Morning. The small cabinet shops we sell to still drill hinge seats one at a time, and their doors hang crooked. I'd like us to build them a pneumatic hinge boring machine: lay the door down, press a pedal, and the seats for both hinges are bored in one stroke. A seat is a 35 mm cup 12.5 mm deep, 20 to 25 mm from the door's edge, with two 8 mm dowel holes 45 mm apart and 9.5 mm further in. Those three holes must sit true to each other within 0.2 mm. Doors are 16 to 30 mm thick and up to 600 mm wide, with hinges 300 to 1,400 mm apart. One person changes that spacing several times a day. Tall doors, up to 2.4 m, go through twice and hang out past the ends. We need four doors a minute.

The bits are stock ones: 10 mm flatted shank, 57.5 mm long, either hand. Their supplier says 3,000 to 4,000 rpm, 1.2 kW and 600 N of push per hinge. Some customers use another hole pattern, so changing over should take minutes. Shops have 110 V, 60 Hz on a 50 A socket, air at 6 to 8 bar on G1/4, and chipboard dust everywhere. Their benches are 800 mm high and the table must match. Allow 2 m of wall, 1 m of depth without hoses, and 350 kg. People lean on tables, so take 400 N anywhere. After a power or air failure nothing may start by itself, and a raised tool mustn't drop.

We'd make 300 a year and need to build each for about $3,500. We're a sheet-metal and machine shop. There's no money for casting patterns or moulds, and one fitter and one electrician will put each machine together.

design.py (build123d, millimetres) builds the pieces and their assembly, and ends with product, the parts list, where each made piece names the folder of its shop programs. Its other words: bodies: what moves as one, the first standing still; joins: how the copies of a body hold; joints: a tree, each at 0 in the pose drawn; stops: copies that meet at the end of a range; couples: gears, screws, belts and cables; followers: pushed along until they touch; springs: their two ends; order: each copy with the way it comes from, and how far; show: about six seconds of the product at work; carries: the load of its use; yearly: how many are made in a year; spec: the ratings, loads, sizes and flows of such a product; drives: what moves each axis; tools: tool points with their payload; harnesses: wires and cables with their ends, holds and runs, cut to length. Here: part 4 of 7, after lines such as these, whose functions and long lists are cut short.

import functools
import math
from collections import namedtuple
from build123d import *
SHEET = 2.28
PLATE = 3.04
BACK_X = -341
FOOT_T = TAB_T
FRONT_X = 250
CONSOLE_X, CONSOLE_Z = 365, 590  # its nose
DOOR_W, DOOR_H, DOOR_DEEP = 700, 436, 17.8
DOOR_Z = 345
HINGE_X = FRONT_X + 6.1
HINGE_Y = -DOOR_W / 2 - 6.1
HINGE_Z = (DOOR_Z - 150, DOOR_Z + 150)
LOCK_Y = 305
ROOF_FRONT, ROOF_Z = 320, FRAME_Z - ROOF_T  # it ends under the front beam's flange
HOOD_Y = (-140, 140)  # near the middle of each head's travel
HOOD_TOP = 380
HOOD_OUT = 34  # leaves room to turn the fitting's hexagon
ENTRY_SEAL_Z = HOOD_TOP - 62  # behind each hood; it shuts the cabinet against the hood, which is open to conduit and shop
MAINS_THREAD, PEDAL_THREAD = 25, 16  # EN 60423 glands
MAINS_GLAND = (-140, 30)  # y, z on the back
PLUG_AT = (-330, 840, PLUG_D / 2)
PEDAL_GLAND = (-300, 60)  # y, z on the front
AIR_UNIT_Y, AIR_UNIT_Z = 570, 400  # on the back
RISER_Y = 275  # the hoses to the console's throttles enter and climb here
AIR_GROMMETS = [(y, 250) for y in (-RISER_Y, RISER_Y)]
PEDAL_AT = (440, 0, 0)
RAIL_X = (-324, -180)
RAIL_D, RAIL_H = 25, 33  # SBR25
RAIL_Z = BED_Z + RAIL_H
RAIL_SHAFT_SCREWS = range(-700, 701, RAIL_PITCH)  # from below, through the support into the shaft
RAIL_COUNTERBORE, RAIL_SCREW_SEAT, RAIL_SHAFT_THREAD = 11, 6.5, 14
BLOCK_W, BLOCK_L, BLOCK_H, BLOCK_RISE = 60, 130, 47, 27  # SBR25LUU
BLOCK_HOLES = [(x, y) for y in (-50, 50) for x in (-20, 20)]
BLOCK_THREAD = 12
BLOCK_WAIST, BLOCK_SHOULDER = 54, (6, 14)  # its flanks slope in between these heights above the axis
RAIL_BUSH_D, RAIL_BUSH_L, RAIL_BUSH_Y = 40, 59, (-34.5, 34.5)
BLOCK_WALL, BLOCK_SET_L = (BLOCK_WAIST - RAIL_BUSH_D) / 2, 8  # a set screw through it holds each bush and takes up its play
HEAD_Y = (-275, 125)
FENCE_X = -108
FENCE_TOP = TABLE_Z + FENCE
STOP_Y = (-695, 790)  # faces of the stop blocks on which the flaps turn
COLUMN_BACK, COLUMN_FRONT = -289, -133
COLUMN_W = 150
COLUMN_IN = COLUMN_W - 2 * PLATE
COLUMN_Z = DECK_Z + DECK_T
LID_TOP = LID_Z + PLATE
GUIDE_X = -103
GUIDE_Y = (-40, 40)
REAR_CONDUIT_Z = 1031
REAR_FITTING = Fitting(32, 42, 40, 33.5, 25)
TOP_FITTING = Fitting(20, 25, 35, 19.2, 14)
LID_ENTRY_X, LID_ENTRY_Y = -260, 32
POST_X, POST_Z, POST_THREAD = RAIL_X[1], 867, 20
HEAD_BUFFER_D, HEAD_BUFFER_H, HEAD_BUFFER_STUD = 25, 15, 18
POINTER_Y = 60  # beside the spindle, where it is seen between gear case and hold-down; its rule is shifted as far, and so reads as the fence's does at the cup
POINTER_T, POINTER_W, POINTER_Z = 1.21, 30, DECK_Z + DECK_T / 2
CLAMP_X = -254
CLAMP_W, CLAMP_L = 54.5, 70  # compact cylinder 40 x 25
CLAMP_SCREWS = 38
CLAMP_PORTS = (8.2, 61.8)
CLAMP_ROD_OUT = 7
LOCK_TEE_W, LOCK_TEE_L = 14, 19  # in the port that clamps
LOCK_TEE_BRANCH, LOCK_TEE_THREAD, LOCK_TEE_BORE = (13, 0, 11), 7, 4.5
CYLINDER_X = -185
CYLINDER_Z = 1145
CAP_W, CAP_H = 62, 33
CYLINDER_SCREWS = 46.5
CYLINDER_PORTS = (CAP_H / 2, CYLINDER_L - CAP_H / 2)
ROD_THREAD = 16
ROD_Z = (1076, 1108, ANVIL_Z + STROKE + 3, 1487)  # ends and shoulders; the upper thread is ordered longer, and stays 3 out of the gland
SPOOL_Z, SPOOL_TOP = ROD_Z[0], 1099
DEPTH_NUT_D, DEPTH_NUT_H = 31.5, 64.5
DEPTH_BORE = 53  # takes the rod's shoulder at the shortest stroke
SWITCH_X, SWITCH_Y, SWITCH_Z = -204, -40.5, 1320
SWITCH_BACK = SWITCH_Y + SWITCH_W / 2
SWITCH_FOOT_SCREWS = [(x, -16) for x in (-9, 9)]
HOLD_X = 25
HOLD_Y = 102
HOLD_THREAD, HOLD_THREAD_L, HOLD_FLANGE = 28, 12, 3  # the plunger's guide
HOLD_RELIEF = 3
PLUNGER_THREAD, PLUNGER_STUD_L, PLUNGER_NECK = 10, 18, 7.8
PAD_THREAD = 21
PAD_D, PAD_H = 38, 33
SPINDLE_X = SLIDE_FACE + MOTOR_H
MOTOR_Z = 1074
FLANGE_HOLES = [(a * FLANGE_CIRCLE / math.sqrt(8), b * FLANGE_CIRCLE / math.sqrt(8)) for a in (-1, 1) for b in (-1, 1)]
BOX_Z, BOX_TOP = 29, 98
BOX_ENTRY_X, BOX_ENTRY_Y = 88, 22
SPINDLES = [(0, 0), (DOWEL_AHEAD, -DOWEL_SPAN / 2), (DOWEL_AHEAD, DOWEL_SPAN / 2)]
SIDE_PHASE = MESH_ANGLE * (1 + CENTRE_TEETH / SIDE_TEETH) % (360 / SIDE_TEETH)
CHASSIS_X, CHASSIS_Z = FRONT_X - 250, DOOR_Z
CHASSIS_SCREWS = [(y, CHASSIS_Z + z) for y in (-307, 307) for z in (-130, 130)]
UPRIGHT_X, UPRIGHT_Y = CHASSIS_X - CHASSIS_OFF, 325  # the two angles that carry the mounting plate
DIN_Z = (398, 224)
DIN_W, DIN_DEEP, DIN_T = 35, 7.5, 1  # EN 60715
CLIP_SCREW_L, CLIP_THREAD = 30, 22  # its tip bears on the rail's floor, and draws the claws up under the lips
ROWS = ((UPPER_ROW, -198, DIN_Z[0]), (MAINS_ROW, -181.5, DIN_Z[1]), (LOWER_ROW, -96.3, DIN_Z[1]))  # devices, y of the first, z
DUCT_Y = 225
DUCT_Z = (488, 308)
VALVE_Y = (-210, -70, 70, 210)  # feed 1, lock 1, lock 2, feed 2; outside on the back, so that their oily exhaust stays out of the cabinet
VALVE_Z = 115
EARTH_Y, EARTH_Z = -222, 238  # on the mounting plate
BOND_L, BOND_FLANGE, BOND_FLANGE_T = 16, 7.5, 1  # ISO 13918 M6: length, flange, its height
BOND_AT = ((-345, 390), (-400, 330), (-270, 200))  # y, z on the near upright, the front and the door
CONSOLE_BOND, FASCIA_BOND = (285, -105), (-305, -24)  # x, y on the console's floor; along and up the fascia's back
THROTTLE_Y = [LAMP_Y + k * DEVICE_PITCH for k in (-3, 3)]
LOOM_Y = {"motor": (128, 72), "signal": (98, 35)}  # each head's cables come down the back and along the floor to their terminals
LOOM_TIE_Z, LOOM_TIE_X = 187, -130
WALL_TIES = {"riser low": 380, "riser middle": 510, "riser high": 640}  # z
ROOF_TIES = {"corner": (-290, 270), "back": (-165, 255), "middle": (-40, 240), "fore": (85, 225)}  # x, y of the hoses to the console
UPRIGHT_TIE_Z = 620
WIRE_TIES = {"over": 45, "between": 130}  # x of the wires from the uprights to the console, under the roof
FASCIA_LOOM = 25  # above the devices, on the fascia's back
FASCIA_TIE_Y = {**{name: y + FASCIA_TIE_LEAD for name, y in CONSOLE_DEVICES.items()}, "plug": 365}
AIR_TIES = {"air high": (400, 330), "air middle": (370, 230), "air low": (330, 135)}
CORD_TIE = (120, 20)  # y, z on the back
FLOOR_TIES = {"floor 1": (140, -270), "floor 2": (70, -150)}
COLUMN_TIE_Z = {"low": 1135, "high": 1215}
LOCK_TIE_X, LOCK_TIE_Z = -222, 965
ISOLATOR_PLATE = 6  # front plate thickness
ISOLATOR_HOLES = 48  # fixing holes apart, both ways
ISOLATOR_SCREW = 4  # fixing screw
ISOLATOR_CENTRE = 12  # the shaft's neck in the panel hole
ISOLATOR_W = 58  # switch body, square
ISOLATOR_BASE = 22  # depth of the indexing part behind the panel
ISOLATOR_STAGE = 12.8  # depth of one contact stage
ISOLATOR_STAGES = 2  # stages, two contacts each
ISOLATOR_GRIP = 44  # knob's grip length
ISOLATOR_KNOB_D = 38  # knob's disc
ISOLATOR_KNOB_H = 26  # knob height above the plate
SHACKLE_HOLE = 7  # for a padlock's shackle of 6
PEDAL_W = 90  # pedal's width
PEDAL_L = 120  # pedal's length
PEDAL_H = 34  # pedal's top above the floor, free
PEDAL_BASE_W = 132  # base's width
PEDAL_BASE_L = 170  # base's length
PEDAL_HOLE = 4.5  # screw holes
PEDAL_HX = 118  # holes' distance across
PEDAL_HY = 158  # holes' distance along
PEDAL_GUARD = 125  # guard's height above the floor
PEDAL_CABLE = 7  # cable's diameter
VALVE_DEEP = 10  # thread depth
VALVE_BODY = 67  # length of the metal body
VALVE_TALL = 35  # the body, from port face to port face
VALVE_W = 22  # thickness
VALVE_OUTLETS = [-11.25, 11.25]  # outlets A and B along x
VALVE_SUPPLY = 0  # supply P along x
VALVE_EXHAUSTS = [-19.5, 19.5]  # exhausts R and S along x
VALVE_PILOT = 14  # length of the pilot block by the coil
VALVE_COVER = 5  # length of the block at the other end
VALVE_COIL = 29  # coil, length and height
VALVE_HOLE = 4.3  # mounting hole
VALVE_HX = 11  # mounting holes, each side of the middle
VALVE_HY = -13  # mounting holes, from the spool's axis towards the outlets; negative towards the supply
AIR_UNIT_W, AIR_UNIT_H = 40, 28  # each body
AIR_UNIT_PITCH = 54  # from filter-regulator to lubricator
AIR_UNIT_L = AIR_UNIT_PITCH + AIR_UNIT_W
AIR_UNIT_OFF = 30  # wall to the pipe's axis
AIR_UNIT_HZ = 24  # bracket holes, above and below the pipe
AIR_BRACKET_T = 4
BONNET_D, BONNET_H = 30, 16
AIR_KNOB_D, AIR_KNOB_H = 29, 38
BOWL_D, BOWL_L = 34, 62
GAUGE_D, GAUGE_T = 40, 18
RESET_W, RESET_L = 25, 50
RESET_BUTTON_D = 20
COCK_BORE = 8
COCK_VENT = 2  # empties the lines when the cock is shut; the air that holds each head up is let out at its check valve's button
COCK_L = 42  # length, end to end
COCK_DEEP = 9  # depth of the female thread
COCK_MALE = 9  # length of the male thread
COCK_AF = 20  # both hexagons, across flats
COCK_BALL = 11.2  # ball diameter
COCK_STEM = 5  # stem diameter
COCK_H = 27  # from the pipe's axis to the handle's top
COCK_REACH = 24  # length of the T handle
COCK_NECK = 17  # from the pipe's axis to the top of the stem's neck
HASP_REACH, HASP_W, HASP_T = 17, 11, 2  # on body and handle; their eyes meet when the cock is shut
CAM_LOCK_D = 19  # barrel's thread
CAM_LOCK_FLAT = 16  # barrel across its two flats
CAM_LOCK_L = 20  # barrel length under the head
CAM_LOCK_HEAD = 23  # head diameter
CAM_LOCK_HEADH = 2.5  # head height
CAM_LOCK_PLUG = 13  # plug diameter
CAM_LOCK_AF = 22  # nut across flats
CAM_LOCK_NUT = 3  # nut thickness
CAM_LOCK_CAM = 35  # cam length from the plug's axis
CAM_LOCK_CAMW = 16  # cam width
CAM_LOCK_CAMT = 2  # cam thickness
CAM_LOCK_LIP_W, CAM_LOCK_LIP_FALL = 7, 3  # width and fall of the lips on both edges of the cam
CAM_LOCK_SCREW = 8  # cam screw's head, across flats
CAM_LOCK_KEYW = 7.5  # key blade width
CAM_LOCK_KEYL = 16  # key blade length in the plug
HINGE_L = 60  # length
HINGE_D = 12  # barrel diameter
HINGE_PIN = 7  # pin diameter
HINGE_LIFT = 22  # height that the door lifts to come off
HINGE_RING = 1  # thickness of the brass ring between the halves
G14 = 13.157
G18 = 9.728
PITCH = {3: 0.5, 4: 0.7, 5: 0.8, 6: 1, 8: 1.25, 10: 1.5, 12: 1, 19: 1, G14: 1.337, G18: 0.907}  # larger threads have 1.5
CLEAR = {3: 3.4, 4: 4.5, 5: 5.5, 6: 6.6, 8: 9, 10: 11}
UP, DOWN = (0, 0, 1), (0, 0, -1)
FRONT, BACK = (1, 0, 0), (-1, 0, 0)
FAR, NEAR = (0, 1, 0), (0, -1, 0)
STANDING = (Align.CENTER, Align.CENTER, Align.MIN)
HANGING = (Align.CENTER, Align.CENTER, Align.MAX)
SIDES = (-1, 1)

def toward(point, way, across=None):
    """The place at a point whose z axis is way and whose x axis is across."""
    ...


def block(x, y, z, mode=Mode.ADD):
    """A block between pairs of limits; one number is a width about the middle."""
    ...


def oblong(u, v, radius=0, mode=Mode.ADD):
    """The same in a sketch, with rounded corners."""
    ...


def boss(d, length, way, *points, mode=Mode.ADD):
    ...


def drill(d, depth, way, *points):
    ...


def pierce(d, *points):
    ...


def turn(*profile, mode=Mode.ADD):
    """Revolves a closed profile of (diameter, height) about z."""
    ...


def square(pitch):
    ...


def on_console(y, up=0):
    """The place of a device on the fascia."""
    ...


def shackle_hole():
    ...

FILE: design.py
def make_isolator_body():
    with BuildPart() as body:
        with Locations((0, 0, -SHEET - ISOLATOR_BASE / 2)):
            Box(ISOLATOR_W, ISOLATOR_W, ISOLATOR_BASE)
        fillet(body.edges().filter_by(Axis.Z), 4)
        for k in range(ISOLATOR_STAGES):
            z = -SHEET - ISOLATOR_BASE - k * ISOLATOR_STAGE
            with BuildSketch(Plane.XY.offset(z)):
                RectangleRounded(ISOLATOR_W - 3, ISOLATOR_W - 3, 2)
            extrude(amount=-0.6)
            with BuildSketch(Plane.XY.offset(z - 0.6)):
                RectangleRounded(ISOLATOR_W, ISOLATOR_W - 3, 2)
            extrude(amount=0.6 - ISOLATOR_STAGE)
            with Locations(*[(x * ISOLATOR_W / 2, y * ISOLATOR_W / 4, z - ISOLATOR_STAGE / 2) for x in (-1, 1) for y in (-1, 1)]):
                Box(9, 0.2 * ISOLATOR_W, ISOLATOR_STAGE - 2.6, mode=Mode.SUBTRACT)  # room for the wires
            with Locations(*[Location((x * (ISOLATOR_W / 2 - 3), y * ISOLATOR_W / 4, z - ISOLATOR_STAGE / 2), (0, 90, 0)) for x in (-1, 1) for y in (-1, 1)]):
                Cylinder(ISOLATOR_STAGE / 2 - 1.8, 3)  # terminal screws
        with BuildSketch(Plane.XY.offset(-SHEET - ISOLATOR_BASE - ISOLATOR_STAGES * ISOLATOR_STAGE)):
            RectangleRounded(ISOLATOR_W - 6, ISOLATOR_W - 6, 3)
        extrude(amount=-2)
        with Locations((0, 0, -SHEET)):
            Cylinder(ISOLATOR_CENTRE / 2 - 2, 2 * ISOLATOR_PLATE + 1, mode=Mode.SUBTRACT)  # the shaft's socket
            with GridLocations(ISOLATOR_HOLES, ISOLATOR_HOLES, 2, 2):
                Cylinder(ISOLATOR_SCREW / 2 + 0.03, 24, mode=Mode.SUBTRACT)  # threads for the fixing screws, 12 deep
    return body.part


def make_isolator_knob():
    with BuildPart() as knob:
        with Locations((0, 0, ISOLATOR_PLATE + 1)):
            Cylinder(ISOLATOR_KNOB_D / 2, 4.6)
        with BuildSketch(Plane.XY.offset(ISOLATOR_PLATE + 3)):
            SlotOverall(ISOLATOR_GRIP, 0.27 * ISOLATOR_KNOB_D, rotation=90)
        extrude(amount=ISOLATOR_KNOB_H - 3, taper=3)
        fillet(knob.edges().group_by(Axis.Z)[-1], 1)
        with Locations((0, 0.3 * ISOLATOR_GRIP, ISOLATOR_PLATE + ISOLATOR_KNOB_H)):
            Box(1.2, 0.3 * ISOLATOR_GRIP, 0.8, mode=Mode.SUBTRACT)  # pointer line
        with Locations((0, 0, -SHEET / 2)):
            Cylinder(ISOLATOR_CENTRE / 2 - 2.1, 2 * ISOLATOR_PLATE + SHEET)  # shaft into the switch
        shackle_hole()
    return knob.part


def make_foot_switch():
    hinge = PEDAL_L / 2 - 7
    with BuildPart() as base:
        Box(PEDAL_BASE_W, PEDAL_BASE_L, 3, align=STANDING)
        fillet(base.edges().filter_by(Axis.Z), 6)
        with Locations((0, 1, 0)):
            Box(PEDAL_W - 7, PEDAL_L - 8, PEDAL_H - 11, align=STANDING)  # the switch's housing, under the pedal
        with Locations((0, hinge, 0)):
            Box(PEDAL_W - 16, 7, PEDAL_H - 4.8, align=STANDING)
        with Locations(Location((0, hinge, PEDAL_H - 8), (0, 90, 0))):
            Cylinder(2, PEDAL_W - 1)  # the pedal's pin
        with Locations(Location((0, PEDAL_L / 2 - 8, 10), (-90, 0, 0))):
            Cylinder(PEDAL_CABLE / 2 + 2.5, 16, align=STANDING)  # cable gland
            Cylinder(PEDAL_CABLE / 2, 34, align=STANDING)
        low = (Align.CENTER, Align.MIN)
        with BuildSketch(Plane.XZ):
            with Locations((0, -20)):
                RectangleRounded(PEDAL_BASE_W, PEDAL_GUARD + 20, 18, align=low)
            with Locations((0, -17)):
                RectangleRounded(PEDAL_BASE_W - 6, PEDAL_GUARD + 14, 15, align=low, mode=Mode.SUBTRACT)
            Rectangle(PEDAL_BASE_W, 30, align=(Align.CENTER, Align.MAX), mode=Mode.SUBTRACT)
        extrude(amount=PEDAL_L / 2 + 12, both=True)  # the guard, open to the foot; it reaches past the pedal's front edge
        with GridLocations(PEDAL_HX, PEDAL_HY, 2, 2):
            Cylinder(PEDAL_HOLE / 2, 8, mode=Mode.SUBTRACT)
    return base.part


def make_pedal():
    with BuildPart() as pedal:
        with Locations((0, 0, PEDAL_H - 15)):
            Box(PEDAL_W, PEDAL_L, 14, align=STANDING)
            fillet(pedal.edges().filter_by(Axis.Z), 5)
            fillet(pedal.edges().group_by(Axis.Z)[-1], 2)
            with Locations((0, 2.5, 0)):
                Box(PEDAL_W - 5, PEDAL_L, 11, align=STANDING, mode=Mode.SUBTRACT)  # hollow below, open at the back
        with Locations(*[(0, k * PEDAL_L / 12 - PEDAL_L / 8, PEDAL_H - 1.5) for k in range(-3, 4)]):
            Box(PEDAL_W - 14, 2.5, 1.5, align=STANDING)  # grip ribs
        with Locations(Location((0, PEDAL_L / 2 - 7, PEDAL_H - 8), (0, 90, 0))):
            Cylinder(2.1, PEDAL_W + 1, mode=Mode.SUBTRACT)
    return pedal.part


def make_valve_body():
    with BuildPart() as body:
        with Locations((0, 0, VALVE_W / 2)):
            Box(VALVE_BODY, VALVE_TALL, VALVE_W)
        fillet(body.edges().filter_by(Axis.X), 1)
        with Locations((-VALVE_HX, VALVE_HY), (VALVE_HX, VALVE_HY)):
            Cylinder(VALVE_HOLE / 2, 3 * VALVE_W, mode=Mode.SUBTRACT)
        with Locations(*[Location((x, VALVE_TALL / 2, VALVE_W / 2), (90, 0, 0)) for x in VALVE_OUTLETS], Location((VALVE_SUPPLY, -VALVE_TALL / 2, VALVE_W / 2), (90, 0, 0))):
            Cylinder(G14 / 2, 2 * VALVE_DEEP, mode=Mode.SUBTRACT)
        with Locations(*[Location((x, -VALVE_TALL / 2, VALVE_W / 2), (90, 0, 0)) for x in VALVE_EXHAUSTS]):
            Cylinder(G18 / 2, 2 * VALVE_DEEP, mode=Mode.SUBTRACT)
    return body.part


def make_valve_ends():
    with BuildPart() as ends:
        for side, long in ((1, VALVE_PILOT), (-1, VALVE_COVER)):
            with Locations((side * (VALVE_BODY + long) / 2, 0, VALVE_W / 2)):
                Box(long, VALVE_TALL - 1, VALVE_W - 0.6)
        fillet(ends.edges().filter_by(Axis.X), 1)
        with Locations(Location(((VALVE_BODY + VALVE_PILOT) / 2, VALVE_TALL / 2 - 0.5, VALVE_W / 2), (90, 0, 0))):
            Cylinder(3.2, 4, mode=Mode.SUBTRACT)
            Cylinder(2.5, 4)  # the button that switches the valve by hand
    return ends.part


def make_valve_coil():
    with BuildPart() as coil:
        x, top = VALVE_BODY / 2 + VALVE_PILOT, VALVE_TALL / 2 - 1
        with Locations((x + VALVE_COIL / 2 + 0.1, top - VALVE_COIL / 2, VALVE_W / 2)):
            Box(VALVE_COIL - 0.2, VALVE_COIL, VALVE_W - 0.4)
        with Locations((x + VALVE_COIL / 2 + 0.5, top + 13, VALVE_W / 2)):
            Box(VALVE_COIL - 1, 26, VALVE_W - 2)  # the plug
        with Locations(Location((x + VALVE_COIL + 2, top + 15, VALVE_W / 2), (0, 90, 0))):
            Cylinder(0.36 * VALVE_W, 12)  # its cable gland
            Cylinder(3.5, 13, mode=Mode.SUBTRACT)
        with Locations(Location((x + VALVE_COIL + 1.5, top - VALVE_COIL / 2, VALVE_W / 2), (0, 90, 0))):
            Cylinder(0.34 * VALVE_W, 5)  # the nut that holds the coil
        with Locations((x + VALVE_COIL / 2, top + 26, VALVE_W / 2)):
            with Locations(Rotation(90, 0, 0)):
                Cylinder(2.5, 3, mode=Mode.SUBTRACT)  # the plug's screw, sunk
        chamfer(coil.edges().filter_by(Axis.Y), 0.8)
    return coil.part


def make_air_service_unit():
    """The bodies of filter-regulator and lubricator on their bracket; the pipe runs along x, the wall is y = 0."""
    y, top = -AIR_UNIT_OFF, AIR_UNIT_H / 2
    with BuildPart() as unit:
        with BuildSketch(), Locations(*[(s * AIR_UNIT_PITCH / 2, y) for s in SIDES]):
            RectangleRounded(AIR_UNIT_W, AIR_UNIT_W, 5)
        extrude(amount=top, both=True)
        block(AIR_UNIT_PITCH - AIR_UNIT_W, (y - 14, 0), AIR_UNIT_H - 4)
        block(AIR_UNIT_PITCH - AIR_UNIT_W, (-AIR_BRACKET_T, 0), 2 * AIR_UNIT_HZ + 14)
        boss(BONNET_D, BONNET_H, UP, (-AIR_UNIT_PITCH / 2, y, top))
        boss(16, 20, UP, (AIR_UNIT_PITCH / 2 - 5, y - 4, top))  # drip dome
        boss(9, 5, UP, (AIR_UNIT_PITCH / 2 + 11, y + 10, top))  # oil filler
        drill(CLEAR[5], AIR_BRACKET_T, NEAR, *[(0, 0, s * AIR_UNIT_HZ) for s in SIDES])
        drill(COCK_BORE, AIR_UNIT_L, FRONT, (-AIR_UNIT_L / 2, y, 0))
        for s in SIDES:
            drill(G14, COCK_MALE, (-s, 0, 0), (s * AIR_UNIT_L / 2, y, 0))
    return unit.part


def make_air_bowl():
    with BuildPart() as bowl:
        boss(BOWL_D, BOWL_L, DOWN, (0, 0, 0))
        fillet(bowl.edges().sort_by(Axis.Z)[0], 12)
        offset(amount=-2.5, openings=bowl.faces().sort_by(Axis.Z)[-1])
        turn((0, 1 - BOWL_L), (9, 1 - BOWL_L), (9, -BOWL_L - 7), (5, -BOWL_L - 7), (5, -BOWL_L - 12), (0, -BOWL_L - 12))  # drain
    return bowl.part


def make_air_knob():
    with BuildPart() as knob:
        boss(AIR_KNOB_D, AIR_KNOB_H, UP, (0, 0, 0))
        fillet(knob.edges().sort_by(Axis.Z)[-1], 2.5)
        with Locations((0, 0, 10)), PolarLocations(AIR_KNOB_D / 2 + 1, 10):
            Cylinder(2.5, AIR_KNOB_H, align=STANDING, mode=Mode.SUBTRACT)
    return knob.part


def make_air_gauge():
    face = 6 + GAUGE_T
    with BuildPart() as gauge:
        block(14, 14, (0, 6))
        boss(GAUGE_D, GAUGE_T, UP, (0, 0, 6))
        fillet(gauge.edges().filter_by(GeomType.CIRCLE), 1.5)
        drill(GAUGE_D - 4, 2, DOWN, (0, 0, face))
        block((-4, 14), 1, (face - 2, face - 1))  # pointer
    return gauge.part


def hasp():
    with BuildPart() as eye:
        with BuildSketch():
            with Locations((HASP_REACH / 2, 0)):
                SlotCenterToCenter(HASP_REACH, HASP_W)
            pierce(SHACKLE_HOLE, (HASP_REACH, 0))
        extrude(amount=HASP_T)
    return eye.part


def make_reset_valve():
    """Its own outlet pressure holds it open. When that fails it vents the outlet, and only the button opens it again."""
    side, middle = RESET_W / 2, RESET_L / 2
    with BuildPart() as valve:
        block(RESET_W, RESET_W, (0, RESET_L))
        boss(G14, 6, DOWN, (0, 0, 0))
        boss(8, 6, BACK, (-side, 0, middle))
        boss(RESET_BUTTON_D, 8, BACK, (-side - 6, 0, middle))
        drill(COCK_BORE, 15, UP, (0, 0, -6))
        drill(G14, COCK_MALE, DOWN, (0, 0, RESET_L))
        drill(4, 8, FAR, (0, -side, middle))  # vent
    return valve.part


def make_air_cock():
    with BuildPart() as body:
        with BuildSketch(Plane.YZ.offset(COCK_MALE - COCK_L / 2)):
            Circle(COCK_AF / 2 - 0.5)
        extrude(amount=COCK_L - COCK_MALE - 1)
        with BuildSketch(Plane.YZ.offset(COCK_L / 2)):
            RegularPolygon(COCK_AF / 2, 6, major_radius=False)
        extrude(amount=-COCK_DEEP - 2)
        with BuildSketch(Plane.YZ.offset(COCK_MALE - COCK_L / 2)):  # a second hexagon, to screw the male end in
            RegularPolygon(COCK_AF / 2, 6, major_radius=False)
        extrude(amount=5)
        with BuildSketch(Plane.YZ.offset(-COCK_L / 2)):
            Circle(G14 / 2)
        extrude(amount=COCK_MALE + 1)
        chamfer(body.edges().group_by(Axis.X)[0], 0.06 * G14)
        Cylinder(COCK_STEM / 2 + 2.5, COCK_NECK, align=STANDING)
        add(Pos(Z=COCK_NECK - HASP_T) * Rot(0, 0, -90) * hasp())
        with Locations(Rotation(0, 90, 0)):
            Cylinder(COCK_BORE / 2, COCK_L, mode=Mode.SUBTRACT)
        with Locations(Location(((COCK_L - COCK_DEEP) / 2, 0, 0), (0, 90, 0))):
            Cylinder(G14 / 2, COCK_DEEP, mode=Mode.SUBTRACT)
        Sphere(COCK_BALL / 2 + 0.15, mode=Mode.SUBTRACT)
        drill(COCK_VENT, COCK_AF, FAR, (0, 0, 0))
        Cylinder(COCK_STEM / 2 + 0.1, COCK_H, align=STANDING, mode=Mode.SUBTRACT)
    return body.part


def make_air_cock_handle():
    low = COCK_NECK + 0.3
    with BuildPart() as handle:
        Sphere(COCK_BALL / 2)
        Cylinder(COCK_STEM / 2, low + 1, align=STANDING)
        with Locations(Rotation(0, 90, 0)):
            Cylinder(COCK_BORE / 2, COCK_L, mode=Mode.SUBTRACT)
        drill(COCK_VENT, COCK_BALL, NEAR, (0, 0, 0))
        with BuildSketch(Plane.XY.offset(low)):
            Circle(COCK_STEM / 2 + 2.5)
            SlotOverall(COCK_REACH, 5.5)
        extrude(amount=COCK_H - low)
        fillet(handle.faces().sort_by(Axis.Z)[-1].edges(), 0.8)
        add(Pos(Z=low) * hasp())
        with Locations((0, 0, COCK_H)):  # the screw that holds it on the stem
            Cylinder(2.2, 2.4, mode=Mode.SUBTRACT)
            with Locations((0, 0, -0.7)):
                Cylinder(2, 1.2)
                Box(2.6, 0.6, 1.4, mode=Mode.SUBTRACT)
    return handle.part


def make_cam_lock_barrel():
    with BuildPart() as barrel:
        Cylinder(CAM_LOCK_D / 2, CAM_LOCK_L, align=HANGING)
        Box(CAM_LOCK_D, CAM_LOCK_FLAT, 2 * CAM_LOCK_L, mode=Mode.INTERSECT)
        Cylinder(CAM_LOCK_HEAD / 2, CAM_LOCK_HEADH, align=STANDING)
        chamfer(barrel.edges().group_by(Axis.Z)[-1], 0.4 * CAM_LOCK_HEADH)
        Cylinder(CAM_LOCK_PLUG / 2 + 0.05, 3 * CAM_LOCK_L, mode=Mode.SUBTRACT)
    return barrel.part


def make_cam_lock_plug():
    root = -CAM_LOCK_L - 0.2  # the cam's near side
    with BuildPart() as plug:
        with Locations((0, 0, CAM_LOCK_HEADH)):
            Cylinder(CAM_LOCK_PLUG / 2, CAM_LOCK_HEADH + CAM_LOCK_L + 0.2, align=HANGING)
            Box(2.3, CAM_LOCK_KEYW + 0.3, 2 * CAM_LOCK_KEYL + 1, mode=Mode.SUBTRACT)  # keyway
        with BuildSketch(Plane.XY.offset(root - CAM_LOCK_CAMT)):
            Circle(CAM_LOCK_CAMW / 2)
            oblong((0, CAM_LOCK_CAM), CAM_LOCK_CAMW)
        extrude(amount=CAM_LOCK_CAMT)
        with BuildSketch(Plane.YZ.offset(CAM_LOCK_CAM)):  # bent lips draw the door onto its gasket
            for s in SIDES:
                edge, tip, low = s * CAM_LOCK_CAMW / 2, s * (CAM_LOCK_CAMW / 2 + CAM_LOCK_LIP_W), root - CAM_LOCK_LIP_FALL
                Polygon(*[(edge, root), (edge, root - CAM_LOCK_CAMT), (tip, low - CAM_LOCK_CAMT), (tip, low)][::s], align=None)
        extrude(amount=-CAM_LOCK_CAM / 2)
        with BuildSketch(Plane.XY.offset(root - 5.5)):
            RegularPolygon(CAM_LOCK_SCREW / 2, 6, major_radius=False)
        extrude(amount=5.5 - CAM_LOCK_CAMT)  # the cam's screw
    return plug.part


def make_cam_lock_nut():
    with BuildPart() as nut:
        with BuildSketch(Plane.XY.offset(-SHEET - CAM_LOCK_NUT)):
            RegularPolygon(CAM_LOCK_AF / 2, 6, major_radius=False)
            Circle(CAM_LOCK_D / 2 + 0.05, mode=Mode.SUBTRACT)
        extrude(amount=CAM_LOCK_NUT)
    return nut.part


def hinge_half(side):
    """Half a barrel with its rounded end; side -1 is the lower half."""
    long = (HINGE_L - HINGE_RING) / 2
    with BuildPart() as half:
        with Locations(Location((0, side * (HINGE_L - long) / 2, HINGE_D / 2), (90, 0, 0))):
            Cylinder(HINGE_D / 2, long)
        fillet(half.edges().filter_by(GeomType.CIRCLE).sort_by(lambda e: side * e.center().Y)[-1], HINGE_D * 0.36)
    return half.part


def make_hinge_pin():
    with BuildPart() as half:
        add(hinge_half(-1))
        with Locations(Location((0, (HINGE_LIFT - HINGE_RING) / 2, HINGE_D / 2), (90, 0, 0))):
            Cylinder(HINGE_PIN / 2, HINGE_LIFT + HINGE_RING)
        chamfer(half.edges().filter_by(GeomType.CIRCLE).sort_by(Axis.Y)[-1], HINGE_PIN * 0.15)
    return half.part


def make_hinge_barrel():
    with BuildPart() as half:
        add(hinge_half(1))
        with Locations(Location((0, HINGE_LIFT / 2, HINGE_D / 2), (90, 0, 0))):
            Cylinder(HINGE_PIN / 2 + 0.1, HINGE_LIFT + 2, mode=Mode.SUBTRACT)
    return half.part


def make_hinge_ring():
    with BuildPart() as ring:
        with Locations(Location((0, 0, HINGE_D / 2), (90, 0, 0))):
            Cylinder(HINGE_D / 2, HINGE_RING - 0.04)
            Cylinder(HINGE_PIN / 2 + 0.1, HINGE_RING, mode=Mode.SUBTRACT)
    return ring.part


# Places

HEADS = [Pos(0, y, 0) for y in HEAD_Y]
ON_SPINDLES = [Pos(SPINDLE_X + x, y) * Rot(0, 0, s * SIDE_PHASE) for (x, y), s in zip(SPINDLES, (0, *SIDES))]
ON_CUP, *ON_DOWELS = ON_SPINDLES
ON_MOTOR = Pos(SPINDLE_X, 0, MOTOR_Z)
ON_CYLINDER = Pos(CYLINDER_X, 0, CYLINDER_Z)
ON_LOCK = Pos(CLAMP_X, 0, COLUMN_Z)
ON_BLOCKS = [Pos(x, 0, RAIL_Z) * Rot(0, 0, a) for x, a in zip(RAIL_X, (0, 180))]  # their set screws face outward
ON_GUIDES = [Pos(GUIDE_X, y) for y in GUIDE_Y]
ON_JACKS = [Pos(SWITCH_X + x, SWITCH_BACK + y) for x, y in SWITCH_FOOT_SCREWS]
ON_HOLDS = [Pos(HOLD_X, s * HOLD_Y) for s in SIDES]
ON_STOPS = [Pos(FENCE_X, y, FENCE_TOP) for y in STOP_Y]
ON_HINGES = [toward((HINGE_X - HINGE_D / 2, HINGE_Y, z), FRONT) for z in HINGE_Z]
ON_CAM_LOCK = toward((FRONT_X + DOOR_DEEP, LOCK_Y, DOOR_Z), FRONT)
ON_CHASSIS = [toward((UPRIGHT_X + SHEET, y, z), FRONT) for y, z in CHASSIS_SCREWS]
ON_EARTH = toward((CHASSIS_X, EARTH_Y, EARTH_Z), FRONT)
ON_VALVES = [toward((BACK_X, y, VALVE_Z), BACK, NEAR) for y in VALVE_Y]
ON_POST = HEADS[0] * toward((POST_X, COLUMN_W / 2, POST_Z), FAR)
ON_POINTER = Pos(COLUMN_FRONT, POINTER_Y, POINTER_Z)
ON_HOODS = [Pos(BACK_X - HOOD_OUT, y, HOOD_TOP) * Rot(0, 0, 90) for y in HOOD_Y]
ON_ENTRY_SEALS = [toward((BACK_X, y, ENTRY_SEAL_Z), FRONT) for y in HOOD_Y]
ON_AIR_GROMMETS = [toward((BACK_X + SHEET, *p), BACK) for p in AIR_GROMMETS]
ON_AIR_UNIT = Pos(BACK_X, AIR_UNIT_Y, AIR_UNIT_Z) * Rot(0, 0, -90)
ON_AIR_COCK = ON_AIR_UNIT * Pos(COCK_MALE - (AIR_UNIT_L + COCK_L) / 2, -AIR_UNIT_OFF) * Rot(0, 0, 180)
ON_RESET_VALVE = ON_AIR_UNIT * toward((AIR_UNIT_L / 2, -AIR_UNIT_OFF, 0), FRONT)
ON_AIR_OUTLET = ON_RESET_VALVE * Pos(Z=RESET_L)
ON_PEDAL = Pos(*PEDAL_AT) * Rot(0, 0, 90)
ON_MAINS_GLAND = toward((BACK_X, *MAINS_GLAND), BACK)
ON_PEDAL_GLAND = toward((FRONT_X, *PEDAL_GLAND), FRONT)
ON_REAR_FITTING = toward((COLUMN_BACK, 0, REAR_CONDUIT_Z), BACK)
ON_TOP_FITTINGS = [Pos(LID_ENTRY_X, LID_ENTRY_Y, LID_TOP), ON_MOTOR * Pos(BOX_ENTRY_X, BOX_ENTRY_Y, BOX_TOP)]
ON_FEED_PORTS = [ON_CYLINDER * toward((0, CAP_W / 2, z), FAR, way) for z, way in zip(CYLINDER_PORTS, (BACK, DOWN))]
ON_LOCK_PORTS = [ON_LOCK * toward((0, -CLAMP_W / 2, z), NEAR, way) for z, way in zip(CLAMP_PORTS, ((1, 0, 1), UP))]
ON_LOCK_ELBOWS = [ON_LOCK_PORTS[0], ON_LOCK_PORTS[1] * Pos(Z=LOCK_TEE_L)]
ON_SENSOR = ON_LOCK_PORTS[1] * toward(LOCK_TEE_BRANCH, FRONT)
ON_DUCTS = [toward((CHASSIS_X, 0, z), FRONT, FAR) for z in DUCT_Z]
ON_SIDE_DUCTS = [toward((CHASSIS_X, s * DUCT_Y, DIN_Z[0]), FRONT, UP) for s in SIDES]
ON_BONDS = [
    *[toward((x, *p), out) for x, p, out in zip((UPRIGHT_X, FRONT_X - SHEET, FRONT_X + DOOR_DEEP - SHEET), BOND_AT, (FRONT, BACK, BACK))],
    Pos(*CONSOLE_BOND, CONSOLE_Z + SHEET), on_console(*FASCIA_BOND) * toward((0, 0, -SHEET), DOWN)]
ON_THROTTLES = [on_console(y) * Rot(0, 0, a) for y, a in zip(THROTTLE_Y, (0, 180))]  # both arrows point to the lamp
ON_PLUG = toward(PLUG_AT, BACK, NEAR)
ON_AIR_BODIES = [ON_AIR_UNIT * Pos(s * AIR_UNIT_PITCH / 2, -AIR_UNIT_OFF) for s in SIDES]
COLUMN_TIES = {
    **{name: toward((COLUMN_BACK + PLATE, 0, z), FRONT, UP) for name, z in COLUMN_TIE_Z.items()},
    "side": toward((LOCK_TIE_X, -COLUMN_IN / 2, LOCK_TIE_Z), FAR, UP)}
TIES = {  # each tie mount's seat and place
    **{name: ("Back panel-1", toward((BACK_X, *p), BACK, UP)) for name, p in AIR_TIES.items()},
    **{f"{name} {k + 1}": seat for k, s in enumerate(SIDES) for name, seat in {
        **{f"loom {name}": ("Back panel-1", toward((BACK_X + SHEET, s * y, LOOM_TIE_Z), FRONT, UP)) for name, (y, _) in LOOM_Y.items()},
        **{f"tails {name}": ("Floor panel-1", Pos(LOOM_TIE_X, s * y, FOOT_T + SHEET)) for name, (_, y) in LOOM_Y.items()},
        **{name: ("Back panel-1", toward((BACK_X + SHEET, s * RISER_Y, z), FRONT, UP)) for name, z in WALL_TIES.items()},
        **{name: ("Roof panel-1", toward((x, s * y, ROOF_Z), DOWN)) for name, (x, y) in ROOF_TIES.items()}}.items()},
    **{f"{name} {run}": seat for k, (run, s) in enumerate(zip(("power", "control"), SIDES)) for name, seat in {
        "upright": (f"Upright-{k + 1}", toward((UPRIGHT_X, s * UPRIGHT_Y, UPRIGHT_TIE_Z), FRONT, UP)),
        **{name: ("Roof panel-1", toward((x, s * UPRIGHT_Y, ROOF_Z), DOWN)) for name, x in WIRE_TIES.items()}}.items()},
    "cord": ("Back panel-1", toward((BACK_X, *CORD_TIE), BACK, FAR)),
    **{f"fascia {name}": ("Fascia-1", on_console(y, FASCIA_LOOM) * toward((0, 0, -SHEET), DOWN)) for name, y in FASCIA_TIE_Y.items()},
    **{name: ("Floor panel-1", Pos(*p, FOOT_T + SHEET) * Rot(0, 0, -60)) for name, p in FLOOR_TIES.items()}}


def under(x, y, z):
    """The place of a screw or nut that bears upward."""
    return toward((x, y, z), DOWN)


def on_ends(y, points):
    """Places at (x, z) on both ends, y from the middle, facing outward."""
    return [toward((x, s * y, z), (0, s, 0)) for s in SIDES for x, z in points]


def on_rail(device):
    """The places of the devices of one size, which stand side by side in their row."""
    return [toward((CHASSIS_X + DIN_DEEP, start + sum(d.width for d in row[:k]) + device.width / 2, z), FRONT)
            for row, start, z in ROWS for k in range(len(row)) if row[k] == device]


def on_ports(side, *along):
    return [valve * toward((x, side * VALVE_TALL / 2, VALVE_W / 2), (0, side, 0)) for valve in ON_VALVES for x in along]


def at(piece, *places):
    return [place * piece for place in places]


def on_heads(piece, *places):
    return [head * place * piece for head in HEADS for place in places]


# Materials and bought parts

PAINT = "#dcdcdc paint"
STEEL = "mild steel S235"
ALUMINIUM = "aluminium 6061-T6"
TURNED = "free-cutting steel 11SMnPb30"
BLACK = "blackened steel"
ZINC = "zinc steel"
MOTOR_GREY = "#b9bcc0 paint"


def thread(d, start, way, length, male=False):
    return {"male": male, "d": d, "pitch": PITCH.get(d, 1.5), "from": list(start), "to": [p + length * w for p, w in zip(start, way)]}


def inside(d, z0, z1):
    return thread(d, (0, 0, z0), UP, z1 - z0)


def outside(d, z0, z1):
    return thread(d, (0, 0, z0), UP, z1 - z0, True)


def made(material, finish, *names, **more):
    return {name: {"folder": name.lower().replace(" ", "_"), "material": material, "finish": finish, **more} for name in names}


def standard(finish, parts):
    return {name: {"bought": size, "finish": finish} for name, size in parts.items()}


def bought(unit, parts, **more):
    """The parts of one bought unit, each as (material, finish, grams, threads ...)."""
    return {name: {"bought": unit, "material": material, "finish": finish, "grams": grams, **({"threads": threads} if threads else {}), **more}
            for name, (material, finish, grams, *threads) in parts.items()}


DEVICE_HEAD = ("pa6", "black plastic", 12, outside(22, -16, -2))
DEVICE_NUT = ("pa6", "grey plastic", 2.5, inside(22, -SHEET - 5, -SHEET))
PIECES = {
    **made(STEEL, PAINT, "Foot plate", "Floor panel", "End panel", "Cheek", "Bow strip", "Back panel", "Front panel", "Console", "Conduit hood", "Door",
           "Roof panel", "Upright", "Rear cover", "Column cover", "Fascia",
           "Rail beam", "Front beam", "Cross member", "Diaphragm", "Apron", "Bed plate", "Rail end plate", "Left fence bracket", "Right fence bracket", "Stop flap",
           "Carriage plate", "Column shell", "Column face", "Cylinder shelf", "Rod lug", "Lid tab", "Column lid", "Buffer post", "Left arm", "Right arm"),
    **made(STEEL, ZINC, "Drive fork"),
    **made(STEEL, BLACK, "Lock disc", "Switch bracket", "Pointer"),
    **made("galvanised steel DX51D", ZINC, "Mounting plate"),
    **made("phenolic laminate", "#75777a plastic", "Table top"),
    **made("aluminium 6063-T6", "aluminium", "Fence"),
    **made(ALUMINIUM, "aluminium", "Stop block", "Bush spacer", "Gear cover", "Motor adapter"),
    **made(ALUMINIUM, PAINT, "Slide"),
    **made(ALUMINIUM, "#1f1f20 anodised", "Gear case"),
    **made(ALUMINIUM, "aluminium", "Spring tube", threads=[inside(HOLD_THREAD, 0, HOLD_THREAD_L)]),
    **made("stainless steel 304", "stainless steel", "Rule", "Head rule"),
    **made("brass C360", "nickel", "Flap bush"),
    **made("brass C360", "nickel", "Plunger guide", threads=[outside(HOLD_THREAD, HOLD_RELIEF, HOLD_THREAD_L)]),
    **made("steel C45", "chrome", "Guide rod"),
    **made("steel C45", "chrome", "Plunger", threads=[outside(PLUNGER_THREAD, -PLUNGER_STUD_L, -HOLD_RELIEF)]),
    **made("steel C45", ZINC, "Head collar"),
    **made("steel C45", BLACK, "Coupling"),
    **made(TURNED, BLACK, "Lock stem", "Stop disc"),
    **made(TURNED, BLACK, "Rod spool", threads=[inside(ROD_THREAD, 0, SPOOL_TOP - SPOOL_Z)]),
    **made(TURNED, BLACK, "Depth nut", threads=[inside(ROD_THREAD, DEPTH_BORE, DEPTH_NUT_H)]),
    **made("alloy steel 42CrMo4", "bare steel", "Cup spindle", "Dowel spindle"),
    **made("case-hardening steel 16MnCr5", "bare steel", "Centre gear", "Side gear", "Drive socket"),
    **made("spring steel", "bare steel", "Plunger spring"),
    **made("PA6", "#e6e1d2 plastic", "Pad", threads=[inside(PLUNGER_THREAD, PAD_H - PAD_THREAD, PAD_H)]),
    **made("pc", "clear", "Bit guard"),
    **made("rubber PU", "#a9a45e rubber", "Stop bumper"),
    **made("rubber NBR", "black rubber", "Lock lining"),
    **made(TURNED, BLACK, "Bearing spacer"),
    **standard(ZINC, {
        "Table screw": "ISO10642 M6x25", "Rail screw": "ISO4762 M6x12", "End plate bolt": "ISO4017 M8x16", "Bracket screw": "ISO4762 M6x16", "Fence screw": "ISO4762 M8x12",
        "Stop washer": "ISO7089 M6", "Flap screw": "ISO4762 M6x20", "Lid screw": "ISO7380 M6x10", "Rod screw": "ISO7380 M10x25", "Spool nut": "ISO4035 M16x1.5",
        "Jam nut": "ISO4035 M16x1.5", "Switch screw": "ISO7380 M3x14", "Tube screw": "ISO4762 M6x16", "Motor stud": "ROD M8x40",
        "Arm washer": "ISO7089 M8", "Motor washer": "ISO7089 M8", "Motor nut": "ISO7040 M8", "Adapter screw": "ISO10642 M6x16",
        "Rear cover screw": "ISO7380 M4x8", "Column cover screw": "ISO7380 M5x8", "Guard screw": "ISO7380 M5x10", "Fascia screw": "ISO7380 M4x8", "Pointer screw": "ISO7380 M4x8",
        "Plate nut": "ISO4032 M6", "End clip screw": "ISO7380 M3x30",
        "DIN rail screw": "ISO7380 M4x6", "Valve screw": "ISO4762 M4x25", "Air unit screw": "ISO4762 M5x12", "Air unit nut": "ISO4032 M5", "Throttle nut": "ISO4035 M12x1",
        "Isolator screw": "ISO7380 M4x12", "Earth stud": "ISO7380 M6x20", "Earth nut": "ISO4032 M6", "Bond nut": "ISO4032 M6", "Duct screw": "ISO7380 M4x6"}),
    **standard(BLACK, {
        "Rail shaft screw": "ISO4762 M6x25", "Block screw": "ISO4762 M6x16", "Lock cylinder screw": "ISO4762 M6x16", "Lock disc screw": "ISO10642 M8x45",
        "Feed cylinder screw": "ISO4762 M8x20", "Fork screw": "ISO10642 M8x25", "Arm screw": "ISO4762 M8x20", "Coupling screw": "ISO4026 M6x6",
        "Collar clamp screw": "ISO4762 M6x20", "Collar screw": "ISO10642 M5x16", "Cover screw": "ISO4762 M6x20", "Socket screw": "ISO7380 M4x10", "Chuck screw": "ISO4026 M5x6",
        "Rail bush screw": "ISO4026 M6x8", "Switch bracket screw": "ISO7380 M4x16", "Switch bracket nut": "ISO4035 M4"}),
    **standard("bare steel", {"Cover dowel": "ISO2338 4x16", "Index pin": "ISO2338 4x12"}),
    **bought("wave spring washer DIN 137 B10, 10.5 x 21 x 1, 2.1 free", {"Flap spring": ("spring steel", "bare steel", 2)}),
    **bought("deep groove ball bearing 6900 ZZ, 10 x 22 x 6, 2.7 kN", {
        "Bearing outer ring": ("bearing steel 100Cr6", "bare steel", 5), "Bearing inner ring": ("bearing steel 100Cr6", "bare steel", 4.5)}),
    **standard("black rubber", {"End buffer": "FOOT 16x10"}),
    **bought("hexagon weld nut DIN 929 M8", {"End plate nut": (STEEL, PAINT, 6, inside(8, 0, 6.5))}),
    **bought("hexagon weld nut DIN 929 M6", dict.fromkeys(("Bracket nut", "Table nut"), (STEEL, PAINT, 2.9, inside(6, 0, 5)))),
    **bought("plain washer 8.4 x 19 x 1.6", {"End plate washer": (ZINC, ZINC, 2.9)}),
    **bought("heavy washer DIN 7349 M6, 6.4 x 17 x 3", {"Plate washer": (STEEL, ZINC, 4.6)}),
    **bought("toothed lock washer DIN 6798 A M6, 6.4 x 11 x 0.7", dict.fromkeys(("Earth washer", "Bond washer"), ("spring steel", ZINC, 0.4))),
    **bought("weld stud M6 x 16, ISO 13918 PT, steel 4.8, copper plated", dict.fromkeys(
        ("Bond stud", "Plate stud"), (STEEL, "copper plated steel", 3, outside(6, BOND_FLANGE_T, BOND_L)))),
    **bought("self-adhesive soft EPDM sponge strip 10 x 6, 2.3 m", {"Door gasket": ("foam", "black foam", 20)}),
    **bought("self-adhesive soft EPDM sponge strip 20 x 2, 1.4 m", {"Rear gasket": ("foam", "black foam", 8)}),
    **bought("self-adhesive soft EPDM sponge strip 15 x 2, 2.1 m", {"Fascia gasket": ("foam", "black foam", 9)}),

    **bought("rubber stop buffer 25 x 15 with one stud M6 x 18", {"Head buffer": ("rubber on a steel stud", "black rubber", 14, outside(6, -HEAD_BUFFER_STUD, 0))}),
    **bought("plain washer 6.4 x 15 x 1.6", {"Bracket washer": (ZINC, ZINC, 1.8)}),
    **bought("shim ring 10 x 16 x 0.5, steel, DIN 988", {"Rod shim": ("steel strip, cold rolled", "bare steel", 0.5)}),
    **bought("large or penny washer ISO7093 M4, 12 x 1, zinc steel", {"Socket washer": (ZINC, ZINC, 0.8)}),
    **bought("sliding slot nut M8, 13 x 15 x 5", {"Fence nut": (ZINC, ZINC, 5.3, inside(8, 0, 5))}),
    **bought("sliding slot nut M6, 13 x 15 x 10", {"Stop nut": (ZINC, ZINC, 12.6, inside(6, 0, 10))}),
    **bought("seven-lobe star knob 32 with stud M6 x 30", {"Stop knob": ("pa6 on a steel stud", "black plastic", 18, outside(6, -30, 0))}),
    **bought("parallel key DIN 6885 A 3 x 3 x 12", {"Key": ("steel C45", "bare steel", 0.8)}),
    **bought("parallel key DIN 6885 A 6 x 6 x 32", {"Motor key": ("steel C45", "bare steel", 8.7)}),
    **bought("single-direction thrust ball bearing 51104, 20 x 35 x 10, 15.1 kN", {
        "Thrust shaft washer": ("bearing steel 100Cr6", "bare steel", 14), "Thrust balls": ("bearing steel 100Cr6", "bare steel", 11),
        "Thrust housing washer": ("bearing steel 100Cr6", "bare steel", 13)}),
    **bought("wave washer for a 22 bearing, 17 x 21.8 x 0.25, 1.6 free, 70 N at 0.6", {"Preload washer": ("spring steel", BLACK, 0.3)}, flexible=True),
    **bought("bore circlip DIN 472 32 x 1.2, groove 33.7 x 1.3", {"Bush circlip": ("spring steel", BLACK, 2.2)}, flexible=True),
    **bought("bore circlip DIN 472 22 x 1, groove 23 x 1.1", {"Bearing circlip": ("spring steel", BLACK, 1.1)}, flexible=True),
    **bought("shaft circlip DIN 471 10 x 1, groove 9.6 x 1.1", {"Gear circlip": ("spring steel", BLACK, 0.4)}, flexible=True),
    **bought("rotary shaft seal 12 x 22 x 7, type A, nbr", {"Spindle seal": ("rubber NBR", "black rubber", 4)}),
    **bought("rotary shaft seal 20 x 26 x 4, type G, nbr", {"Cover seal": ("rubber NBR", "black rubber", 1.8)}),
    **bought("straight cone grease nipple M6 x 1", {"Grease nipple": (ZINC, ZINC, 3.1, outside(6, -5.5, 0))}),
    **bought("linear ball bush 20 x 32 x 42, greased, sealed at both ends, 882 N", {"Ball bush": ("bearing steel 100Cr6", "bare steel", 87)}),
    **bought("supported round linear rail SBR25 x 1698", {
        "Rail support": ("aluminium", "aluminium", 2450),
        "Rail shaft": ("bearing steel 100Cr6", "chrome", 6520, *[thread(6, (0, y, -RAIL_D / 2), UP, RAIL_SHAFT_THREAD) for y in RAIL_SHAFT_SCREWS])}),
    **bought("long open linear ball bush block SBR25LUU, with wipers, 980 N for each of its two bushes", {
        "Rail block": ("aluminium", "aluminium", 540, *[thread(6, (x, y, BLOCK_RISE), DOWN, BLOCK_THREAD) for x, y in BLOCK_HOLES],
            *[thread(6, (-BLOCK_WAIST / 2, y, 0), FRONT, BLOCK_WALL) for y in RAIL_BUSH_Y]),
        "Rail bush": ("bearing steel 100Cr6", BLACK, 190)}),
    **bought("double-acting air cylinder 50 x 80 with through rod, cushioned, 10 bar", {
        "Feed cylinder": ("aluminium", "black paint", 900, *[thread(8, (x, y, 0), UP, 16) for x, y in square(CYLINDER_SCREWS)],
            *[thread(G14, (0, CAP_W / 2, z), NEAR, 10) for z in CYLINDER_PORTS]),
        "Feed rod": ("steel C45", "chrome", 1050, *[outside(ROD_THREAD, a - CYLINDER_Z, b - CYLINDER_Z) for a, b in (ROD_Z[:2], ROD_Z[2:])])}),
    **bought("double-acting compact air cylinder 40 x 25, ISO 21287, 10 bar", {
        "Lock cylinder": ("aluminium", "aluminium", 391, *[thread(6, (x, y, 0), UP, 12) for x, y in square(CLAMP_SCREWS)],
            *[thread(G18, (0, -CLAMP_W / 2, z), FAR, 7) for z in CLAMP_PORTS]),
        "Lock rod": ("steel rod, aluminium piston", "chrome", 80, inside(8, -CLAMP_ROD_OUT, 14 - CLAMP_ROD_OUT))}),
    **bought("single-phase induction motor IEC 80 B34, 110 V 60 Hz 1500 W, 3400 rpm, with run capacitor and NC winding thermostat on two terminals", {
        "Motor": ("aluminium, iron and copper", MOTOR_GREY, 9200, *[thread(6, (x, y, 0), UP, 12) for x, y in FLANGE_HOLES],
            thread(20, (BOX_ENTRY_X, BOX_ENTRY_Y, BOX_TOP), DOWN, 8)),
        "Motor rotor": ("steel", "bare steel", 3000), "Motor cowl": ("steel", MOTOR_GREY, 380), "Terminal lid": ("aluminium", MOTOR_GREY, 60),
        "Capacitor": ("polypropylene film in an aluminium can", "#858687 plastic", 300), "Capacitor strap": (ZINC, ZINC, 50)}),
    **bought("carbide-tipped hinge cup bit 35 x 57.5, right-handed, flatted 10 shank", {"Cup bit": ("steel with carbide tips", BLACK, 75)}),
    **bought("carbide-tipped dowel bit 8 x 57.5, left-handed, flatted 10 shank", {"Dowel bit": ("steel with carbide tips", "#b5231c paint", 26)}),
    **bought("microswitch V3 with roller lever, 250 V 5 A, tabs 4.8", {
        "Microswitch": ("PBT-GF30", "black plastic", 6.2), "Switch lever": ("stainless steel 304", "stainless steel", 0.8)}),
    **bought("push-in elbow G1/8 for 6 tube", {"Lock elbow": ("brass and PBT", "black plastic", 12, outside(G18, -6, 0))}),
    **bought("street tee G1/8, male run, female run and branch", {
        "Lock tee": ("brass", "nickel", 26, outside(G18, -6, 0), thread(G18, (0, 0, LOCK_TEE_L), DOWN, LOCK_TEE_THREAD), thread(G18, LOCK_TEE_BRANCH, BACK, LOCK_TEE_THREAD))}),
    **bought("diaphragm pressure switch G1/8, 10 bar, 1 NO contact 24 V DC 2 A, preset to open under 4 bar, tabs 6.3", {
        "Pressure switch": ("brass and PBT", "black plastic", 55, outside(G18, -6, 0))}),
    **bought("double push-in banjo elbow G1/4 for 6 and 4 tube", {"Feed elbow": ("brass and PBT", "black plastic", 26, outside(G14, -6, 0))}),
    **bought("pilot-operated check valve G1/4 for 6 tube, with manual release, 10 bar", {"Check valve": ("brass and PBT", "black plastic", 32, outside(G14, -6, 0))}),
    **bought("push-in fitting G1/4 for 6 tube", {"Valve fitting": ("brass", "nickel", 15, outside(G14, -6, 0))}),
    **bought("straight one-way flow control G1/4 for 6 tube, 10 bar, metered from tube to thread", {"Return throttle": ("brass", "nickel", 30, outside(G14, -6, 0))}),
    **bought("push-in fitting G1/4 for 8 tube", {"Air outlet fitting": ("brass", "nickel", 16, outside(G14, -6, 0))}),
    **bought("3/2 reset valve G1/4, male to female, opened by its button and held by its outlet pressure, shuts and vents under 2.5 bar, 10 bar", {
        "Reset valve": ("aluminium", "aluminium", 90, outside(G14, -6, 0), thread(G14, (0, 0, RESET_L), DOWN, COCK_MALE))}),
    **bought("push-in branch tee G1/4 for 8 tube", {"Supply tee": ("brass and PBT", "black plastic", 24, outside(G14, -6, 0))}),
    **bought("push-in elbow G1/4 for 8 tube", {"Supply elbow": ("brass and PBT", "black plastic", 20, outside(G14, -6, 0))}),
    **bought("flat sintered exhaust silencer G1/8", {"Silencer": ("sintered bronze", "bronze", 6, outside(G18, -6, 0))}),
    **bought("one-way flow control valve for a panel, 6 tube, 10 bar, free from port 1 to 2, metered from 2 to 1", {
        "Throttle": ("brass and PBT", "black plastic", 32, outside(12, -SHEET, 7)), "Throttle knob": ("brass", "nickel", 12)}),
    **bought("pneumatic solenoid valve 5/2, G1/4, 24 V DC", {
        "Valve body": ("aluminium", "aluminium", 103, *[thread(d, (x, s * VALVE_TALL / 2, VALVE_W / 2), (0, -s, 0), VALVE_DEEP)
                                                        for d, s, ports in ((G14, 1, VALVE_OUTLETS), (G14, -1, [VALVE_SUPPLY]), (G18, -1, VALVE_EXHAUSTS)) for x in ports]),
        "Valve ends": ("pa6", "black plastic", 15), "Valve coil": ("pa6 over copper", "black plastic", 83)}),
    **bought("two-stage air preparation set G1/4: filter-regulator with gauge, and oil-mist lubricator, 500 L/min", {
        "Air service unit": ("aluminium", "grey paint", 300, *[thread(G14, (s * AIR_UNIT_L / 2, -AIR_UNIT_OFF, 0), (-s, 0, 0), COCK_MALE) for s in SIDES]),
        "Air bowl": ("pc", "clear", 20), "Air knob": ("pa6", "black plastic", 15), "Air gauge": ("abs and brass", "black plastic", 45)}),
    **bought("venting mini ball valve G1/4, male to female, padlockable T handle, 15 bar", {
        "Air cock": ("brass", "nickel", 64, *[thread(G14, (s * COCK_L / 2, 0, 0), (-s, 0, 0), COCK_DEEP, s < 0) for s in SIDES]), "Air cock handle": ("aluminium", "red", 7)}),
    **bought("weld-on bullet hinge 12 x 60, 30 kg a pair", {"Hinge pin": (STEEL, PAINT, 31.8), "Hinge barrel": (STEEL, PAINT, 18.6), "Hinge ring": ("brass", "brass", 0.6)}),
    **bought("cam lock 19 x 20, cam 35 with lead-in lips, 2 keys, keyed alike", {
        "Cam lock barrel": ("zinc die-cast", "chrome", 20.8, outside(CAM_LOCK_D, -CAM_LOCK_L, 0)), "Cam lock plug": ("zinc die-cast, with a zinc steel cam", ZINC, 25.5),
        "Cam lock nut": (ZINC, ZINC, 3.2, inside(CAM_LOCK_D, -SHEET - CAM_LOCK_NUT, -SHEET))}),
    **bought("straight fitting M32 for corrugated conduit of 25 bore", {"Rear fitting": ("pa6", "black plastic", 28, outside(REAR_FITTING.thread, -9, 0))}),
    **bought("45 degree elbow fitting with swivelling thread M32 for corrugated conduit of 25 bore", {
        "Hood fitting": ("pa6", "black plastic", 44, outside(REAR_FITTING.thread, -9, 0))}),
    **bought("nylon gland nut M32 x 1.5", {"Rear fitting nut": ("pa6", "black plastic", 3, inside(REAR_FITTING.thread, 0, 5))}),
    **bought("steel conduit nut M32 x 1.5", {"Hood fitting nut": (STEEL, PAINT, 14, inside(REAR_FITTING.thread, 0, 5))}),
    **bought("snap-in multi-cable membrane grommet for a 50 hole in 2.3 sheet, IP65, one line of 8 to 12 and five of 4 to 7", {
        "Entry seal": ("rubber", "black rubber", 16)}, flexible=True),
    **bought("straight fitting M20 for corrugated conduit of 14 bore", {"Top fitting": ("pa6", "black plastic", 9, outside(TOP_FITTING.thread, -9, 0))}),
    **bought("nylon gland nut M20 x 1.5", {"Top fitting nut": ("pa6", "black plastic", 1.3, inside(TOP_FITTING.thread, 0, 5))}),
    **bought("nylon cable gland M25 for cables of 13 to 18", {"Mains gland": ("pa6", "black plastic", 20, outside(MAINS_THREAD, -9, 0))}),
    **bought("nylon gland nut M25 x 1.5", {"Mains gland nut": ("pa6", "black plastic", 2.3, inside(MAINS_THREAD, 0, 5))}),
    **bought("nylon cable gland M16 for cables of 4 to 8", {"Pedal gland": ("pa6", "black plastic", 7, outside(PEDAL_THREAD, -9, 0))}),
    **bought("nylon gland nut M16 x 1.5", {"Pedal gland nut": ("pa6", "black plastic", 1.2, inside(PEDAL_THREAD, 0, 5))}),
    **bought("rubber grommet 8 for a 12.5 hole in 3 sheet", {"Lid grommet": ("rubber", "black rubber", 0.6)}, flexible=True),
    **bought("membrane grommet for a 12.5 hole in 2.3 sheet, IP65, one line of 4 to 7", {"Air grommet": ("rubber", "black rubber", 0.6)}, flexible=True),
    **bought("rubber grommet 20 for a 25 hole in 2.3 sheet", {"Hose grommet": ("rubber", "black rubber", 1.6)}, flexible=True),
    **bought("self-adhesive cable tie mount 19 x 19", dict.fromkeys(("Tie mount", "Column tie mount"), ("pa6", "white plastic", 0.8))),
    **bought("DIN rail 35 x 7.5, 400 long", {"DIN rail": (ZINC, ZINC, 147)}),
    **bought("slotted wiring duct 40 x 60, 490 long", {"Upper duct": ("pvc", "grey plastic", 115)}),
    **bought("slotted wiring duct 40 x 60, cut to 490", {"Lower duct": ("pvc", "grey plastic", 110)}),
    **bought("slotted wiring duct 40 x 60, 140 long", {"Side duct": ("pvc", "grey plastic", 36)}),
    **bought("snap-on cover for a 40 duct, 490 long", {"Duct cover": ("pvc", "grey plastic", 50)}, flexible=True),
    **bought("snap-on cover for a 40 duct, 138 long", {"Side duct cover": ("pvc", "grey plastic", 14)}, flexible=True),
    **bought("motor circuit breaker 3-pole with overload release 17 to 23 A and an auxiliary contact", {"Motor breaker": ("pa6", "#e8e8e4 plastic", 260)}),
    **bought("circuit breaker 2-pole D40 400 V", {"Main breaker": ("pa6", "#e8e8e4 plastic", 220)}),
    **bought("single-pole distribution block for a 35 rail, six clamps of 16 mm2, 80 A", {
        "Distribution block": ("pa6", "grey plastic", 25), "Distribution block clamp": ("brass", "nickel", 60)}),
    **bought("circuit breaker 2-pole C4 400 V", {"Control breaker": ("pa6", "#e8e8e4 plastic", 135)}),
    **bought("rail contactor 25 A with three poles and two NO auxiliary contacts, coil 24 V DC", {"Contactor": ("pa6", "dark grey plastic", 254)}),
    **bought("rail-mounted power supply, 110 V AC to 24 V DC, 2.5 A", {"Power supply": ("aluminium", "aluminium", 330)}),
    **bought("on-delay timer relay 0.1 to 3 s with rail socket, 1 changeover contact 3 A, 24 V DC", {"Relay": ("pa6", "blue plastic", 60)}),
    **bought("screw terminal for a 35 rail, 16 mm2, 76 A", {"Mains terminal": ("pa6", "grey plastic", 10), "Mains terminal clamp": ("brass", "nickel", 20)}),
    **bought("rail earth terminal 16 mm2", {"Mains earth terminal": ("pa6", "green plastic", 10), "Mains earth terminal clamp": ("brass", "nickel", 35)}),
    **bought("screw terminal for a 35 rail, 4 mm2, 32 A", {"Terminal": ("pa6", "grey plastic", 4), "Terminal clamp": ("brass", "nickel", 6)}),
    **bought("rail earth terminal 4 mm2", {"Earth terminal": ("pa6", "green plastic", 4), "Earth terminal clamp": ("brass", "nickel", 16)}),
    **bought("screw end clip for a 35 rail", {"End clip": ("pa6", "grey plastic", 8, inside(3, 0, CLIP_THREAD))}),
    **bought("mains plug NEMA 5-50P, 125 V 50 A, rewireable, with cord grip", {"Mains plug": ("pa6 and brass", "black plastic", 260)}),
    **bought("rotary cam isolator switch 63 A, 2 positions 0-1, padlockable, plate 64 x 64", {
        "Isolator plate": ("abs", "yellow plastic", 27), "Isolator knob": ("pa6", "red plastic", 16),
        "Isolator body": ("pa6", "black plastic", 144, *[thread(4, (x, y, -SHEET), DOWN, 12) for x, y in square(ISOLATOR_HOLES)])}),
